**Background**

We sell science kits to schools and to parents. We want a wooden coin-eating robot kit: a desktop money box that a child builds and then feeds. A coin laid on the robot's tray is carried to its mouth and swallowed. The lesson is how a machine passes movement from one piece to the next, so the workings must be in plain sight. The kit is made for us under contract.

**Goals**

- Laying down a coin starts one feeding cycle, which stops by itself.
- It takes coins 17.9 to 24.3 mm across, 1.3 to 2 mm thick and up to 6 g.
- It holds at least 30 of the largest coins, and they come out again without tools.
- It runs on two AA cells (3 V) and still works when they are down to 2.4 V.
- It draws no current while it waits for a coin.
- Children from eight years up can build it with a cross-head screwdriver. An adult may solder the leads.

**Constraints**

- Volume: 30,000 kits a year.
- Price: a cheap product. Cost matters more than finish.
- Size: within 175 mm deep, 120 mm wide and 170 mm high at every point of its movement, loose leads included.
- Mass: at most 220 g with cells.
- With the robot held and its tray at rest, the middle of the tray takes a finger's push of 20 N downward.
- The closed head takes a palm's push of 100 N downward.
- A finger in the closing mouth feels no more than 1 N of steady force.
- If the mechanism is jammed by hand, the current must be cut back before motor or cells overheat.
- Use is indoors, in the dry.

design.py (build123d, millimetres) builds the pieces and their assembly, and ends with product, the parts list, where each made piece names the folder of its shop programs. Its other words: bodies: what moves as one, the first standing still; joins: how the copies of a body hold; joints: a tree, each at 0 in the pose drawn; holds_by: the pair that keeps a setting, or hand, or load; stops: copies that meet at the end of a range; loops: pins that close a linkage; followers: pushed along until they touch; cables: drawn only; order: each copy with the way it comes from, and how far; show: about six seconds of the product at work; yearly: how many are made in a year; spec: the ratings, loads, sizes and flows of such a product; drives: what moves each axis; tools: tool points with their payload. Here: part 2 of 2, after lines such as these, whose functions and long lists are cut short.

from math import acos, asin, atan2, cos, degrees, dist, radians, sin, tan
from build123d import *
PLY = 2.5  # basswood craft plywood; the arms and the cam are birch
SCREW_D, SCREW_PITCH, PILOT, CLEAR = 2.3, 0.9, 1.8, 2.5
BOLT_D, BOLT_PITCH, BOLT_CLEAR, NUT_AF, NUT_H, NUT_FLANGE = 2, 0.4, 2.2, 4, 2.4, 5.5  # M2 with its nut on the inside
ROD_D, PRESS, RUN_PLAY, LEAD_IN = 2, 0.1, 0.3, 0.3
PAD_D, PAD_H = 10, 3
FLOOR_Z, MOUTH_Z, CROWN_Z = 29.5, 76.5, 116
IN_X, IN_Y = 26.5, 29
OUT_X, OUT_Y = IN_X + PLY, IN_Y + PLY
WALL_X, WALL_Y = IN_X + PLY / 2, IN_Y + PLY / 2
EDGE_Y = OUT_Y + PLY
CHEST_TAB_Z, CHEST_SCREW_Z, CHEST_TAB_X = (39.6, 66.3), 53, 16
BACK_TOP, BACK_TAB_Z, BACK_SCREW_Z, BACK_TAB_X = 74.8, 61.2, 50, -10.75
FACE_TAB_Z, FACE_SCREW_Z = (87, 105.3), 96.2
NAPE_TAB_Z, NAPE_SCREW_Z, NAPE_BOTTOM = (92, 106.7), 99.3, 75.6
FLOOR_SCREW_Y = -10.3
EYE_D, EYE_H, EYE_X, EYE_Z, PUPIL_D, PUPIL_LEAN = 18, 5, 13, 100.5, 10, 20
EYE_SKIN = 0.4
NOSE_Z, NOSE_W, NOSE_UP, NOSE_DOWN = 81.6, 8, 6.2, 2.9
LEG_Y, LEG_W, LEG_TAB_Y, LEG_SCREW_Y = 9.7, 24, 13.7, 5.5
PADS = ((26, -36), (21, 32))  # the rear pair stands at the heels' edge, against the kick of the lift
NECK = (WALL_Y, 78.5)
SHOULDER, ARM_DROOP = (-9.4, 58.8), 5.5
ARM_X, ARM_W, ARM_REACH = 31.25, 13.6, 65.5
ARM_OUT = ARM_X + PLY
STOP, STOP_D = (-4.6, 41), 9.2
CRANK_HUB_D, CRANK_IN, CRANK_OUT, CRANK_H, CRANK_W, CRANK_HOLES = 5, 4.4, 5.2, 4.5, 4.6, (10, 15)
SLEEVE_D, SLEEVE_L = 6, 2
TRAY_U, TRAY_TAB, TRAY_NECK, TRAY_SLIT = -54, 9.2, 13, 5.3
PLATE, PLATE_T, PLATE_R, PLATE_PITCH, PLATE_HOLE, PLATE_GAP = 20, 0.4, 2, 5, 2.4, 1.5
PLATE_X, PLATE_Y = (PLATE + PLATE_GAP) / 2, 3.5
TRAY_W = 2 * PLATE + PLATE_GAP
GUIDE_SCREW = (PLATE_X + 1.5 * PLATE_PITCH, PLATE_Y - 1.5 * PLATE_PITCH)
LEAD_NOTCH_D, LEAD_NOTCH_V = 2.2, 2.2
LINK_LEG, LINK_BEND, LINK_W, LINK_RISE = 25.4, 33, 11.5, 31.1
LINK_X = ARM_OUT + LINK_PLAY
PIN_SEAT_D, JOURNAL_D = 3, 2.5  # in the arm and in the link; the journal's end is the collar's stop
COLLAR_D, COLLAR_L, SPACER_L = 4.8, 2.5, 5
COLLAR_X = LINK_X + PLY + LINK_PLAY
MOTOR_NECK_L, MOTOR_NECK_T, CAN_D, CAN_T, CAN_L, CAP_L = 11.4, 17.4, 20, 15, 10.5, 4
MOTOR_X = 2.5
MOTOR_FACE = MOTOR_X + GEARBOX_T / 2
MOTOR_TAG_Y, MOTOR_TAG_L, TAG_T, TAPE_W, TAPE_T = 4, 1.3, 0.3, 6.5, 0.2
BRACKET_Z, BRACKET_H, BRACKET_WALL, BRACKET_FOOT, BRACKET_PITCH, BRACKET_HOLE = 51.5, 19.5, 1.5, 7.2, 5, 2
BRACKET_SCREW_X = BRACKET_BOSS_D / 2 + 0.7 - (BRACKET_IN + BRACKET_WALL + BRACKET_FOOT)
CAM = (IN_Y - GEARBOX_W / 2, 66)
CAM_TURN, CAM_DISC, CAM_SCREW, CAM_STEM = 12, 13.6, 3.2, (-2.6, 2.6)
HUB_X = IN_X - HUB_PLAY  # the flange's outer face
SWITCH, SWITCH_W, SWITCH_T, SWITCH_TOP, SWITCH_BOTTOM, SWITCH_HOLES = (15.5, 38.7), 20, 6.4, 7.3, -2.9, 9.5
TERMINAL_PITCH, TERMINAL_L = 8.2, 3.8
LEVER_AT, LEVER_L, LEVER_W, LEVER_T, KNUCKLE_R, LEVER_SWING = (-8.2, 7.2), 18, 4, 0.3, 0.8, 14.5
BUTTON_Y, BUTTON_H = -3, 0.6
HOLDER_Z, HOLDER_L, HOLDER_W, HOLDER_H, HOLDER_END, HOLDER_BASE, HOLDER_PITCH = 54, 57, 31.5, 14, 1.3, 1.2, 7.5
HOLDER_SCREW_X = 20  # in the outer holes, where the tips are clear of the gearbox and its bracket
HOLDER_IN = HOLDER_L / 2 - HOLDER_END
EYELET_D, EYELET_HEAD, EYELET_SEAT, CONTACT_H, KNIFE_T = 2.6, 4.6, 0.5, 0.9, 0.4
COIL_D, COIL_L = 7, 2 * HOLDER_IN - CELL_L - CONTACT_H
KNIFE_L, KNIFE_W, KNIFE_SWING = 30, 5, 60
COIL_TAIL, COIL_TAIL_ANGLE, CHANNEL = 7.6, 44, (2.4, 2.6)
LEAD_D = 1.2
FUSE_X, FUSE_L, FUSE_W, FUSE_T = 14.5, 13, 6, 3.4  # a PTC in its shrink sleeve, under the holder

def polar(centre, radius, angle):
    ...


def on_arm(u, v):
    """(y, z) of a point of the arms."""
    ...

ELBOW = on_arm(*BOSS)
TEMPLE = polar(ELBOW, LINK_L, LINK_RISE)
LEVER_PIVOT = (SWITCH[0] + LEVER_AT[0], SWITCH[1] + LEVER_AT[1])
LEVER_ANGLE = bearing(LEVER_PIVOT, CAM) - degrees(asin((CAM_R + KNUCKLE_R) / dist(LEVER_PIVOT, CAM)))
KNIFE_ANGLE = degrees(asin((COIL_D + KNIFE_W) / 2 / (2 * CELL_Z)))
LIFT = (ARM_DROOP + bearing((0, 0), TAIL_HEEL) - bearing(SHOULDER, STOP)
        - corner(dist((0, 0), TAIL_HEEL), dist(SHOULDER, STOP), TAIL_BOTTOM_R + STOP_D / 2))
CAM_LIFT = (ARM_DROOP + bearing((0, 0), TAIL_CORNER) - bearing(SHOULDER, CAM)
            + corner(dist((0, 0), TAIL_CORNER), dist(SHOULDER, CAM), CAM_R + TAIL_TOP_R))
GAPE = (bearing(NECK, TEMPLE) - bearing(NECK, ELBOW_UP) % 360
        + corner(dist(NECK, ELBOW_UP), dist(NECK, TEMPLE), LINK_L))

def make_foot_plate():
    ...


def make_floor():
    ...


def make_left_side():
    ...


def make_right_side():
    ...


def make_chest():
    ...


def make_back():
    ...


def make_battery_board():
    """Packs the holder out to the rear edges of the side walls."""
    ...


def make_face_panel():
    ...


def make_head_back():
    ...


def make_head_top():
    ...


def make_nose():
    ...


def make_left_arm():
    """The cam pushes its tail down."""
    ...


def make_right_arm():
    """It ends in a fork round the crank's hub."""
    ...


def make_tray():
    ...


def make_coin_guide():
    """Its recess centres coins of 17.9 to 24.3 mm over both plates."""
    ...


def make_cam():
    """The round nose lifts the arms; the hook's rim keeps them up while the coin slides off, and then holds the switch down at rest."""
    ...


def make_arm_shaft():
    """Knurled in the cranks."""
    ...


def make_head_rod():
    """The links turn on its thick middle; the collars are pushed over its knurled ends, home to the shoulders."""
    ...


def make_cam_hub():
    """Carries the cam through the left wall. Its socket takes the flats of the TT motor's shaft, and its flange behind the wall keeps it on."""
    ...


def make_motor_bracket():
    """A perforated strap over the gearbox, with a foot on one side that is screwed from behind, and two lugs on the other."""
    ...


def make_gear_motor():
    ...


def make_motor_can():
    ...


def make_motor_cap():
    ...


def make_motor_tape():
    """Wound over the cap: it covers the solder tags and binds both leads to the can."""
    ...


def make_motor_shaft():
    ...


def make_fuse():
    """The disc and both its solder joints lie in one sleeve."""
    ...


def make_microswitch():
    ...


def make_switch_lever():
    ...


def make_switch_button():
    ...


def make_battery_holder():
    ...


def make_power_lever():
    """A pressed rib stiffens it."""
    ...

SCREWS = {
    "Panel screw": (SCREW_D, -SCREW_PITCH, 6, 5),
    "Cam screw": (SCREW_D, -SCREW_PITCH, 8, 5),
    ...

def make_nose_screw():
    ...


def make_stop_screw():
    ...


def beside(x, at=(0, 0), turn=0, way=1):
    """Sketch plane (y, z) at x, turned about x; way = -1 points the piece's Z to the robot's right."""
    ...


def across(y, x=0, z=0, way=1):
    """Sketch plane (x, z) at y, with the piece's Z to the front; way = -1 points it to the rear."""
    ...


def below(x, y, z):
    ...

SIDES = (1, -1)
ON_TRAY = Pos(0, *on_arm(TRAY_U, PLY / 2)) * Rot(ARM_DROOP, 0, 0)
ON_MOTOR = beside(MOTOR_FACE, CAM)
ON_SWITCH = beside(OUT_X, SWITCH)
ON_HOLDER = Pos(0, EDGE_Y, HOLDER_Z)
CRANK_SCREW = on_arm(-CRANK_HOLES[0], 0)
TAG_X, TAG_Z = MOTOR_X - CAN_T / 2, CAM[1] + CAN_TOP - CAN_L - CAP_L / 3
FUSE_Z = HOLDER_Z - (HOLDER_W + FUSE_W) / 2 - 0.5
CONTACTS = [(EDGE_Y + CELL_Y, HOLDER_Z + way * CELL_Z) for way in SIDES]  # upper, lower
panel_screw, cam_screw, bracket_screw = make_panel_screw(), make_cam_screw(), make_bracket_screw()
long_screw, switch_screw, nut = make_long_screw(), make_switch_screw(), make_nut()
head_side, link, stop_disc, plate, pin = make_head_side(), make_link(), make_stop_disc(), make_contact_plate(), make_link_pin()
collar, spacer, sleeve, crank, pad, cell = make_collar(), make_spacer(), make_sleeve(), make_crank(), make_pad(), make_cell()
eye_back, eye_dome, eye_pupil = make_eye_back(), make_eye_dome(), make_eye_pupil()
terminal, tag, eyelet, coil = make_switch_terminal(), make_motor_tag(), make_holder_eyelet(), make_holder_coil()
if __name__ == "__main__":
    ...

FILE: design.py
    assembly = Compound(children=[
        Pos(0, 0, PAD_H) * make_foot_plate(),  # Foot plate-1
        *[Pos(s * x, y, PAD_H) * pad for x, y in PADS for s in SIDES],  # Pad
        Pos(0, 0, FLOOR_Z - PLY) * make_floor(),  # Floor-1
        beside(IN_X) * make_left_side(),  # Left side-1
        beside(-OUT_X) * make_right_side(),  # Right side-1
        across(-IN_Y) * make_chest(),  # Chest-1
        across(OUT_Y) * make_back(),  # Back-1
        across(EDGE_Y) * make_battery_board(),  # Battery board-1
        *[beside(OUT_X + layer * PLY, STOP) * stop_disc for layer in range(2)],  # Stop disc
        across(-IN_Y) * make_face_panel(),  # Face panel-1
        across(OUT_Y) * make_head_back(),  # Head back-1
        *[beside(x) * head_side for x in (IN_X, -OUT_X)],  # Head side
        Pos(0, 0, CROWN_Z) * make_head_top(),  # Head top-1
        across(-OUT_Y, 0, NOSE_Z) * make_nose(),  # Nose-1
        *[across(-OUT_Y, s * EYE_X, EYE_Z) * eye_back for s in SIDES],  # Eye back
        *[across(-OUT_Y - EYE_SKIN, s * EYE_X, EYE_Z) * eye_dome for s in SIDES],  # Eye dome
        *[across(-OUT_Y - EYE_SKIN, s * EYE_X, EYE_Z - EYE_D / 2 + 1.1) * Rot(PUPIL_LEAN, 0, 0) * eye_pupil for s in SIDES],  # Eye pupil
        beside(0, TEMPLE) * make_head_rod(),  # Head rod-1
        beside(ARM_X, SHOULDER, ARM_DROOP) * make_left_arm(),  # Left arm-1
        beside(-ARM_OUT, SHOULDER, ARM_DROOP) * make_right_arm(),  # Right arm-1
        ON_TRAY * Pos(0, 0, -PLY) * make_tray(),  # Tray-1
        *[ON_TRAY * Pos(s * PLATE_X, PLATE_Y) * plate for s in SIDES],  # Contact plate
        ON_TRAY * Pos(0, 0, PLATE_T) * make_coin_guide(),  # Coin guide-1
        beside(0, SHOULDER) * make_arm_shaft(),  # Arm shaft-1
        *[beside(s * ARM_OUT, SHOULDER, ARM_DROOP, s) * crank for s in SIDES],  # Crank
        *[beside(s * (ARM_OUT + CRANK_H), CRANK_SCREW, way=s) * sleeve for s in SIDES],  # Sleeve
        *[beside(s * ARM_X, ELBOW, way=s) * pin for s in SIDES],  # Link pin
        *[beside(x, ELBOW, LINK_RISE) * link for x in (LINK_X, -LINK_X - PLY)],  # Link
        *[beside(s * COLLAR_X, at, way=s) * collar for at in (ELBOW, TEMPLE) for s in SIDES],  # Collar
        *[beside(s * OUT_X, TEMPLE, way=s) * spacer for s in SIDES],  # Spacer
        beside(ARM_X, CAM, CAM_TURN) * make_cam(),  # Cam-1
        beside(HUB_X, CAM, CAM_TURN, -1) * make_cam_hub(),  # Cam hub-1
        across(IN_Y, MOTOR_X, BRACKET_Z) * make_motor_bracket(),  # Motor bracket-1
        ON_MOTOR * make_gear_motor(),  # Gear motor-1
        ON_MOTOR * make_motor_can(),  # Motor can-1
        ON_MOTOR * make_motor_cap(),  # Motor cap-1
        ON_MOTOR * make_motor_tape(),  # Motor tape-1
        *[beside(TAG_X, (CAM[0] + s * MOTOR_TAG_Y, TAG_Z), way=-1) * tag for s in SIDES],  # Motor tag
        beside(MOTOR_FACE, CAM, CAM_TURN) * make_motor_shaft(),  # Motor shaft-1
        across(EDGE_Y, FUSE_X, FUSE_Z, -1) * make_fuse(),  # Fuse-1
        ON_SWITCH * make_microswitch(),  # Microswitch-1
        beside(OUT_X + SWITCH_T / 2, LEVER_PIVOT, LEVER_ANGLE) * make_switch_lever(),  # Switch lever-1
        ON_SWITCH * Pos(BUTTON_Y, SWITCH_TOP, SWITCH_T / 2) * make_switch_button(),  # Switch button-1
        *[ON_SWITCH * Pos(k * TERMINAL_PITCH, SWITCH_BOTTOM, SWITCH_T / 2) * terminal for k in (-1, 0, 1)],  # Switch terminal
        ON_HOLDER * make_battery_holder(),  # Battery holder-1
        *[beside(s * HOLDER_IN, at, way=s) * eyelet for s in SIDES for at in CONTACTS],  # Holder eyelet
        *[beside(-s * HOLDER_IN, at, 180 + s * COIL_TAIL_ANGLE, s) * coil for s, at in zip(SIDES, CONTACTS)],  # Holder coil
        beside(-HOLDER_IN, CONTACTS[1], -KNIFE_ANGLE) * make_power_lever(),  # Power lever-1
        *[beside(s * (COIL_L - HOLDER_IN), at, way=s) * cell for s, at in zip(SIDES, CONTACTS)],  # Cell
        *[below(s * WALL_X, LEG_SCREW_Y, PAD_H) * panel_screw for s in SIDES],  # Panel screw
        *[below(s * WALL_X, FLOOR_SCREW_Y, FLOOR_Z - PLY) * panel_screw for s in SIDES],  # Panel screw
        *[beside(s * OUT_X, (-WALL_Y, CHEST_SCREW_Z), way=s) * panel_screw for s in SIDES],  # Panel screw
        beside(-OUT_X, (WALL_Y, BACK_SCREW_Z), way=-1) * panel_screw,  # Panel screw-7
        *[across(EDGE_Y + HOLDER_BASE, s * HOLDER_SCREW_X, HOLDER_Z, -1) * panel_screw for s in SIDES],  # Panel screw
        *[beside(s * OUT_X, at, way=s) * panel_screw for s in SIDES for at in ((-WALL_Y, FACE_SCREW_Z), (WALL_Y, NAPE_SCREW_Z))],  # Panel screw
        *[Pos(s * WALL_X, 0, CROWN_Z + PLY) * panel_screw for s in SIDES],  # Panel screw
        *[ON_TRAY * Pos(s * GUIDE_SCREW[0], GUIDE_SCREW[1], PLATE_T + PLY) * panel_screw for s in SIDES],  # Panel screw
        *[beside(ARM_OUT, polar(CAM, s * CAM_SCREW, CAM_TURN)) * cam_screw for s in SIDES],  # Cam screw
        *[beside(s * (ARM_OUT + CRANK_H + SLEEVE_L), CRANK_SCREW, way=s) * long_screw for s in SIDES],  # Long screw
        *[ON_SWITCH * Pos(s * SWITCH_HOLES / 2, 0, SWITCH_T) * switch_screw for s in SIDES],  # Switch screw
        beside(OUT_X + 2 * PLY, STOP) * make_stop_screw(),  # Stop screw-1
        across(-OUT_Y - PLY, 0, NOSE_Z) * make_nose_screw(),  # Nose screw-1
        *[across(OUT_Y, MOTOR_X + BRACKET_SCREW_X, BRACKET_Z + s * BRACKET_PITCH / 2, -1) * bracket_screw for s in SIDES],  # Bracket screw
        *[beside(IN_X, (SWITCH[0] + s * SWITCH_HOLES / 2, SWITCH[1]), way=-1) * nut for s in SIDES],  # Nut
        beside(IN_X, STOP, way=-1) * nut,  # Nut-3
        across(-IN_Y, 0, NOSE_Z, -1) * nut,  # Nut-4
    ])


def copies(name, *numbers):
    return [f"{name}-{n}" for n in numbers]


def made(material, finish, *names):
    return {name: {"folder": name.lower().replace(" ", "_"), "material": material, "finish": finish} for name in names}


def unit(bought, parts):
    return {name: {"bought": bought, "material": material, "finish": finish, "grams": grams} for name, (material, finish, grams) in parts.items()}


def step(way, travel, *put):
    return {"put": list(put), "from": list(way), "travel": travel}


def on_tray(x, y, z):
    return [x, *on_arm(TRAY_U + y, PLY / 2 + z)]


def lead(colour, *points):
    """A PVC lead through (body, x, y, z), without a kink at any of them."""
    places = [Vector(p[1:]) for p in points]
    runs = [b - a for a, b in zip(places, places[1:])]
    ways = [runs[0], *[a.normalized() * b.length + b.normalized() * a.length for a, b in zip(runs, runs[1:])], runs[-1]]
    return {"d": LEAD_D, "finish": f"{colour} plastic", "through": [[p[0], list(p[1:]), list(way.normalized())] for p, way in zip(points, ways)]}


def on(body, *points):
    return [(body, *point) for point in points]


def from_plate(side):
    """From under the coin guide, along the tray and out through the arm's notch."""
    notch = LEAD_NOTCH_V - PLY / 2
    return on("arms", *[on_tray(side * x, y, notch) for x, y in ((TRAY_W / 2, GUIDE_SCREW[1] + 1), (ARM_X - 1, -0.2), (ARM_OUT, 0.2))])


def to_motor(side):
    """Down the can's flat, under the tape, to the rear or the front tag."""
    return [(TAG_X - MOTOR_TAG_L / 2, CAM[0] + side * MOTOR_TAG_Y, TAG_Z + rise) for rise in (TAPE_W - CAP_L * 2 / 3, 1)]


LEFT, RIGHT, FRONT, REAR, UP, DOWN = (1, 0, 0), (-1, 0, 0), (0, -1, 0), (0, 1, 0), (0, 0, 1), (0, 0, -1)
TRAY_UP = (0, *polar((0, 0), 1, ARM_DROOP + 90))
MOTOR_PARTS = ["Gear motor-1", "Motor can-1", "Motor cap-1", "Motor tape-1", "Motor shaft-1", *copies("Motor tag", 1, 2)]
SWITCH_PARTS = ["Microswitch-1", "Switch lever-1", "Switch button-1", *copies("Switch terminal", 1, 2, 3)]
HOLDER_PARTS = ["Battery holder-1", "Power lever-1", *copies("Holder eyelet", 1, 2, 3, 4), *copies("Holder coil", 1, 2)]
EYE_PARTS = [[f"Eye {part}-{n}" for part in ("back", "dome", "pupil")] for n in (1, 2)]
LUG_AT = (OUT_X + SWITCH_T / 2, SWITCH[0], SWITCH[1] + SWITCH_BOTTOM - TERMINAL_L + 1)
COMMON, BREAK = ([LUG_AT[0], LUG_AT[1] + k * TERMINAL_PITCH, LUG_AT[2]] for k in (-1, 1))
FUSE_IN, FUSE_OUT = ([FUSE_X + s * FUSE_L / 2, EDGE_Y + FUSE_T / 2, FUSE_Z] for s in SIDES)
PLUS = [HOLDER_IN - CONTACT_H, *polar(CONTACTS[0], EYELET_HEAD / 2, 180 + COIL_TAIL_ANGLE)]
MINUS = [HOLDER_IN, *polar(CONTACTS[1], COIL_TAIL, 180 - COIL_TAIL_ANGLE)]
SPLICE = [0, 39.5, 35.5]  # the right plate's white lead is soldered to a red one under the holder, and sleeved

product = {
    "name": "Plywood coin-eating robot",
    "yearly": 30000,
    "pieces": {
        **made("plywood", "plywood", "Foot plate", "Floor", "Left side", "Right side", "Chest", "Back", "Battery board", "Stop disc", "Face panel",
               "Head back", "Head side", "Head top", "Nose", "Left arm", "Right arm", "Tray", "Coin guide", "Link", "Cam"),
        **made("steel DC01", "nickel", "Contact plate"),
        **made("steel C45", "nickel", "Arm shaft", "Head rod"),
        **made("cold-heading steel C10C", "nickel", "Link pin"),
        **made("PP", "#e9e7de plastic", "Crank"),
        **made("ABS", "#16233d plastic", "Cam hub"),
        **made("ABS", "#1670d8 plastic", "Motor bracket"),
        **unit("TT gear motor 1:48, 3 V 1 W, 90 rpm unloaded", {
            "Gear motor": ("ABS", "#f2c117 plastic", 13), "Motor can": ("steel", "zinc steel", 15), "Motor cap": ("PA6", "#d8d8d4 plastic", 1.5),
            "Motor tape": ("PVC", "#d9a520 plastic", 0.2), "Motor tag": ("brass", "brass", 0.007), "Motor shaft": ("acetal (POM)", "white plastic", 1)}),
        **unit("KW11 lever microswitch, changeover, 125 V 3 A", {
            "Microswitch": ("PA6", "black plastic", 1.5), "Switch lever": ("stainless steel", "stainless steel", 0.2),
            "Switch button": ("PA6", "#c0281e plastic", 0.005), "Switch terminal": ("brass", "brass", 0.04)}),
        **unit("battery holder 2 x AA with knife switch, 3 V 1 A", {
            "Battery holder": ("PP", "black plastic", 7), "Holder eyelet": ("brass", "brass", 0.14),
            "Holder coil": ("spring steel", "nickel", 0.3), "Power lever": ("steel", "nickel", 0.5)}),
        **unit("self-adhesive googly eye 18 mm", {
            "Eye back": ("PVC", "white plastic", 0.2), "Eye dome": ("PET", "clear", 0.2), "Eye pupil": ("PVC", "black plastic", 0.05)}),
        "Cell": {"bought": "CELL AA", "grams": 23},
        "Fuse": {"bought": "sleeved PTC resettable fuse 16 V, 0.5 ohm, holds 0.3 A, trips at 0.6 A", "material": "PVC", "finish": "#c0281e plastic", "grams": 0.3},
        "Collar": {"bought": f"push-on axle collar for {ROD_D} mm shafts, {COLLAR_D} x {COLLAR_L}", "material": "HDPE", "finish": "#ff7412 plastic"},
        "Spacer": {"bought": f"spacer tube for M{JOURNAL_D}, {COLLAR_D} x {SPACER_L}", "material": "HDPE", "finish": "#ff7412 plastic"},
        "Sleeve": {"bought": f"spacer ring for {SCREW_D} mm screws, {SLEEVE_D} x {SLEEVE_L}", "material": "HDPE", "finish": "#a9e64a plastic"},
        "Pad": {"bought": f"FOOT {PAD_D}x{PAD_H}", "finish": "black rubber"},
        "Nut": {"bought": f"serrated flange nut M{BOLT_D}", "material": "steel", "finish": "nickel",
                "threads": [{"male": False, "d": BOLT_D, "pitch": BOLT_PITCH, "from": [0, 0, 0], "to": [0, 0, NUT_H]}]},
        **{name: {"bought": f"cross-recessed {'washer' if washer else 'pan'} head {'tapping screw ' if pitch < 0 else 'machine screw M'}{d} x {length}",
                  "material": "steel", "finish": "nickel", "threads": [{"male": True, "d": d, "pitch": pitch, "from": [0, 0, 0], "to": [0, 0, -length]}]}
           for name, (d, pitch, length, washer) in SCREWS.items()},
    },
    "bodies": {
        "body": ["Foot plate-1"],
        "cam": ["Cam-1", "Cam hub-1", "Motor shaft-1", *copies("Cam screw", 1, 2)],
        "arms": ["Left arm-1", "Right arm-1", "Tray-1", "Coin guide-1", "Arm shaft-1", *copies("Panel screw", 16, 17),
                 *[copy for name in ("Contact plate", "Crank", "Sleeve", "Link pin", "Collar", "Long screw") for copy in copies(name, 1, 2)]],
        "left link": ["Link-1"],
        "right link": ["Link-2"],
        "head": ["Face panel-1", "Head back-1", "Head top-1", "Nose-1", "Head rod-1", *copies("Head side", 1, 2), *EYE_PARTS[0], *EYE_PARTS[1],
                 *copies("Collar", 3, 4), *copies("Spacer", 1, 2), *copies("Panel screw", *range(10, 16)), "Nose screw-1", "Nut-4"],
        "switch lever": ["Switch lever-1"],
        "power lever": ["Power lever-1"],
    },
    "joins": [
        *[[copy, "Foot plate-1", "glue"] for copy in copies("Pad", 1, 2, 3, 4)],
        *[[copy, "Face panel-1", "glue"] for copy in copies("Eye back", 1, 2)],
        *[[copy, "Head rod-1", "press"] for copy in copies("Collar", 3, 4)],
        *[[f"Collar-{n}", f"Link pin-{n}", "press"] for n in (1, 2)],
        *[[f"Crank-{n}", "Arm shaft-1", "press"] for n in (1, 2)],
        *[[f"Cell-{n}", "Battery holder-1", "snap"] for n in (1, 2)],
        ["Link pin-1", "Left arm-1", "press"],
        ["Link pin-2", "Right arm-1", "press"],
        ["Fuse-1", "Battery board-1", "glue"],
    ],
    "joints": [
        {"name": "cam", "type": "hinge", "on": "body", "moves": "cam", "at": [MOTOR_FACE, *CAM], "axis": LEFT},
        {"name": "lift", "type": "hinge", "on": "body", "moves": "arms", "at": [0, *SHOULDER], "axis": RIGHT, "range": [0, LIFT]},
        {"name": "left link", "type": "hinge", "on": "arms", "moves": "left link", "at": [LINK_X + PLY / 2, *ELBOW], "axis": LEFT},
        {"name": "right link", "type": "hinge", "on": "arms", "moves": "right link", "at": [-LINK_X - PLY / 2, *ELBOW], "axis": LEFT},
        # The head turns on two square tabs in round holes.
        {"name": "mouth", "type": "hinge", "on": "body", "moves": "head", "at": [0, *NECK], "axis": RIGHT, "range": [0, GAPE]},
        {"name": "limit switch", "type": "hinge", "on": "body", "moves": "switch lever", "at": [OUT_X + SWITCH_T / 2, *LEVER_PIVOT], "axis": LEFT,
         "range": [0, LEVER_SWING]},
        {"name": "power", "type": "hinge", "on": "body", "moves": "power lever", "at": [-HOLDER_IN, *CONTACTS[1]], "axis": RIGHT, "range": [0, KNIFE_SWING],
         "holds_by": ["Power lever-1", "Holder eyelet-4"]},
    ],
    "loops": [
        {"between": ["left link", "head"], "at": [LINK_X + PLY / 2, *TEMPLE], "axis": LEFT},
        {"between": ["right link", "head"], "at": [-LINK_X - PLY / 2, *TEMPLE], "axis": LEFT},
    ],
    # The cam drives the arms up 46 degrees, to a tray slope of 40 at the open mouth, and keeps them there while the coin slides in.
    # Then the hook lets go, and weight brings arms and head back. The stop disc only ends a lift by hand.
    "followers": [
        {"joint": "lift", "between": ["Left arm-1", "Cam-1"], "toward": -1},
        {"joint": "limit switch", "between": ["Switch lever-1", "Cam-1"], "toward": 1},
    ],
    "stops": [
        {"joint": "lift", "at": LIFT, "between": ["Left arm-1", "Stop disc-2"]},
        {"joint": "mouth", "at": 0, "between": ["Face panel-1", "Chest-1"]},
        {"joint": "power", "at": 0, "between": ["Power lever-1", "Holder coil-1"]},
    ],
    # At 3 V the motor runs at 90 rpm unloaded and stalls at 0.039 N m; rated is half of that, at half speed, for the 0.2 s of the lift.
    "drives": [{"joint": "cam", "by": ["Gear motor-1", "Motor shaft-1"], "rated": 0.02, "peak": 0.039, "speed": 540}],
    "tools": [{"on": "Tray-1", "at": on_tray(0, 0, PLATE_T), "payload_kg": 0.006}],
    # One rail: 3 V from two AA cells through the knife lever, in 26 AWG leads; 0.15 A running and 0.6 A in the lift. There is no board.
    # Motor: red lead from the holder's plus through the fuse, black lead to the microswitch's common; its break contact returns to the holder's minus.
    # Coin sensor: the two plates lie across that contact, and their leads' bare ends are clamped under the coin guide.
    # The cam holds the contact open from 344 to 45 degrees of its turn and frees the tail at 346; it coasts to rest between 350 and 39.
    # The knife lever cuts everything.
    "cables": [
        lead("white", *from_plate(1), *on("arms", (45, -61.5, 56.5), (52, -45.5, 52)), *on("body", (46.5, -9.5, 39.5), (38.3, 3.8, 33.8), COMMON)),
        lead("white", *from_plate(-1), *on("arms", (-39, -58, 54.8), (-42.5, -35.5, 53.5)),
             *on("body", (-36, 12, 53.5), (-30.5, 28, 54), (-29.8, 34.3, 50), (-30.4, 35.5, 40.3), (-26.5, 36.5, 35.6), (-18, 37.5, 35.5), SPLICE)),
        lead("red", *on("body", SPLICE, (14, 39.5, 34.5), (25, 38, 32), (31.5, 34.5, 32), (33, 29, 32.5), BREAK)),
        lead("black", *on("body", MINUS, (29.5, 36.4, 51.4), (33.3, 36, 48.3), (34.8, 35.6, 42.5), (36, 33.5, 36), (35.6, 28.5, 32.5), BREAK)),
        lead("red", *on("body", PLUS, (25.8, 36.7, 54), (25.7, 36.3, 47), (25.8, 36.5, 39.5), (24.5, 36.1, 36.1), FUSE_IN)),
        lead("red", *on("body", FUSE_OUT, (3, 36.3, 33), (-2.5, 36, 27.5), (-5.6, 31, 24.8), (-5.7, 25, 24.3), *to_motor(1))),
        lead("black", *on("body", COMMON, (36, 11, 30.5), (36.5, 18, 26.5), (31, 26, 24.5), (18, 31.5, 23), (1, 32.5, 22), (-7.5, 27.5, 22.5),
                          (-8, 21, 24.7), (-6.4, 16, 24.2), *to_motor(-1))),
    ],
    "order": [
        {"put": ["Back-1"]},
        step(FRONT, 30, *MOTOR_PARTS),
        step(FRONT, 30, "Motor bracket-1"),
        step(REAR, 15, *copies("Bracket screw", 1, 2)),
        step(LEFT, 15, "Cam hub-1"),
        {"group": "left wall", "steps": [
            {"put": ["Left side-1"]},
            step(LEFT, 15, *SWITCH_PARTS),
            step(LEFT, 15, *copies("Switch screw", 1, 2)),
            step(LEFT, 15, "Stop disc-1"),
            step(LEFT, 15, "Stop disc-2"),
            step(LEFT, 15, "Stop screw-1"),
            step(RIGHT, 10, *copies("Nut", 1, 2, 3)),
        ]},
        step(LEFT, 20, "@left wall"),
        step(RIGHT, 20, "Chest-1"),
        step(RIGHT, 20, "Head back-1"),
        step(RIGHT, 20, "Right side-1"),
        step(LEFT, 15, "Panel screw-5"),
        step(RIGHT, 15, *copies("Panel screw", 6, 7)),
        step(DOWN, 35, "Floor-1"),
        step(DOWN, 30, *copies("Panel screw", 3, 4)),
        step(DOWN, 15, "Foot plate-1"),
        step(DOWN, 15, *copies("Panel screw", 1, 2)),
        step(DOWN, 10, *copies("Pad", 1, 2, 3, 4)),
        step(LEFT, 15, "Cam-1"),
        step(LEFT, 15, *copies("Cam screw", 1, 2)),
        {"group": "face", "steps": [
            {"put": ["Face panel-1"]},
            step(FRONT, 15, "Nose-1"),
            step(FRONT, 15, "Nose screw-1"),
            step(REAR, 10, "Nut-4"),
        ]},
        step(UP, 20, "@face"),
        step(LEFT, 15, "Head side-1"),
        step(RIGHT, 15, "Head side-2"),
        step(LEFT, 15, *copies("Panel screw", 10, 11)),
        step(RIGHT, 15, *copies("Panel screw", 12, 13)),
        step(UP, 15, "Head top-1"),
        step(UP, 15, *copies("Panel screw", 14, 15)),
        *[step(FRONT, 15, *eye) for eye in EYE_PARTS],
        step(LEFT, 95, "Head rod-1"),
        step(LEFT, 20, "Spacer-1"),
        step(RIGHT, 20, "Spacer-2"),
        # Each arm gets its pin, link and collar on the bench, where the pin's head is backed.
        {"group": "left arm", "steps": [
            {"put": ["Left arm-1"]},
            step(RIGHT, 20, "Link pin-1"),
            step(LEFT, 15, "Link-1"),
            step(LEFT, 12, "Collar-1"),
        ]},
        {"group": "right arm", "steps": [
            {"put": ["Right arm-1"]},
            step(LEFT, 20, "Link pin-2"),
            step(RIGHT, 15, "Link-2"),
            step(RIGHT, 12, "Collar-2"),
        ]},
        {"group": "tray", "steps": [
            {"put": ["Tray-1"]},
            step(TRAY_UP, 10, *copies("Contact plate", 1, 2)),
            step(TRAY_UP, 10, "Coin guide-1"),
            step(TRAY_UP, 15, *copies("Panel screw", 16, 17)),
            step(LEFT, 15, "@left arm"),
        ]},
        step(LEFT, 90, "@tray"),
        step(RIGHT, 20, "@right arm"),
        step(LEFT, 80, "Arm shaft-1"),
        step(LEFT, 15, "Crank-1"),
        step(RIGHT, 15, "Crank-2"),
        step(LEFT, 10, "Sleeve-1"),
        step(RIGHT, 10, "Sleeve-2"),
        step(LEFT, 15, "Long screw-1"),
        step(RIGHT, 15, "Long screw-2"),
        step(LEFT, 12, "Collar-3"),
        step(RIGHT, 12, "Collar-4"),
        step(REAR, 15, "Battery board-1"),
        step(REAR, 15, *HOLDER_PARTS),
        step(REAR, 25, *copies("Panel screw", 8, 9)),
        step(REAR, 20, "Fuse-1"),
        step(REAR, 25, *copies("Cell", 1, 2)),
    ],
    "show": [
        {"move": {"cam": 252, "lift": 0}, "seconds": 2.4, "steady": True},
        {"move": {"cam": 282, "lift": 34.5}, "seconds": 0.8, "steady": True},
        {"move": {"cam": 293, "lift": 42.5}, "seconds": 0.3, "steady": True},
        {"move": {"cam": 304, "lift": CAM_LIFT}, "seconds": 0.3, "steady": True},
        {"move": {"cam": 346, "lift": CAM_LIFT}, "seconds": 1.1, "steady": True},
        {"move": {"cam": 360, "lift": 0}, "seconds": 1},
    ],
    "spec": {
        "grams": 153 + 46,
        "volts": 3,
        "watts": 1,
        "work": [{"drive": "cam", "by": "motor", "out": "lift", "travel": 46, "newtons": 14, "rated": 20}],
        "loads": [{"on": "Tray-1", "newtons": 20, "way": DOWN, "at": on_tray(0, 0, PLATE_T)}, {"on": "Head top-1", "newtons": 100, "way": DOWN, "at": [0, 0, CROWN_Z + PLY]}],  # a finger, a palm
    },
}
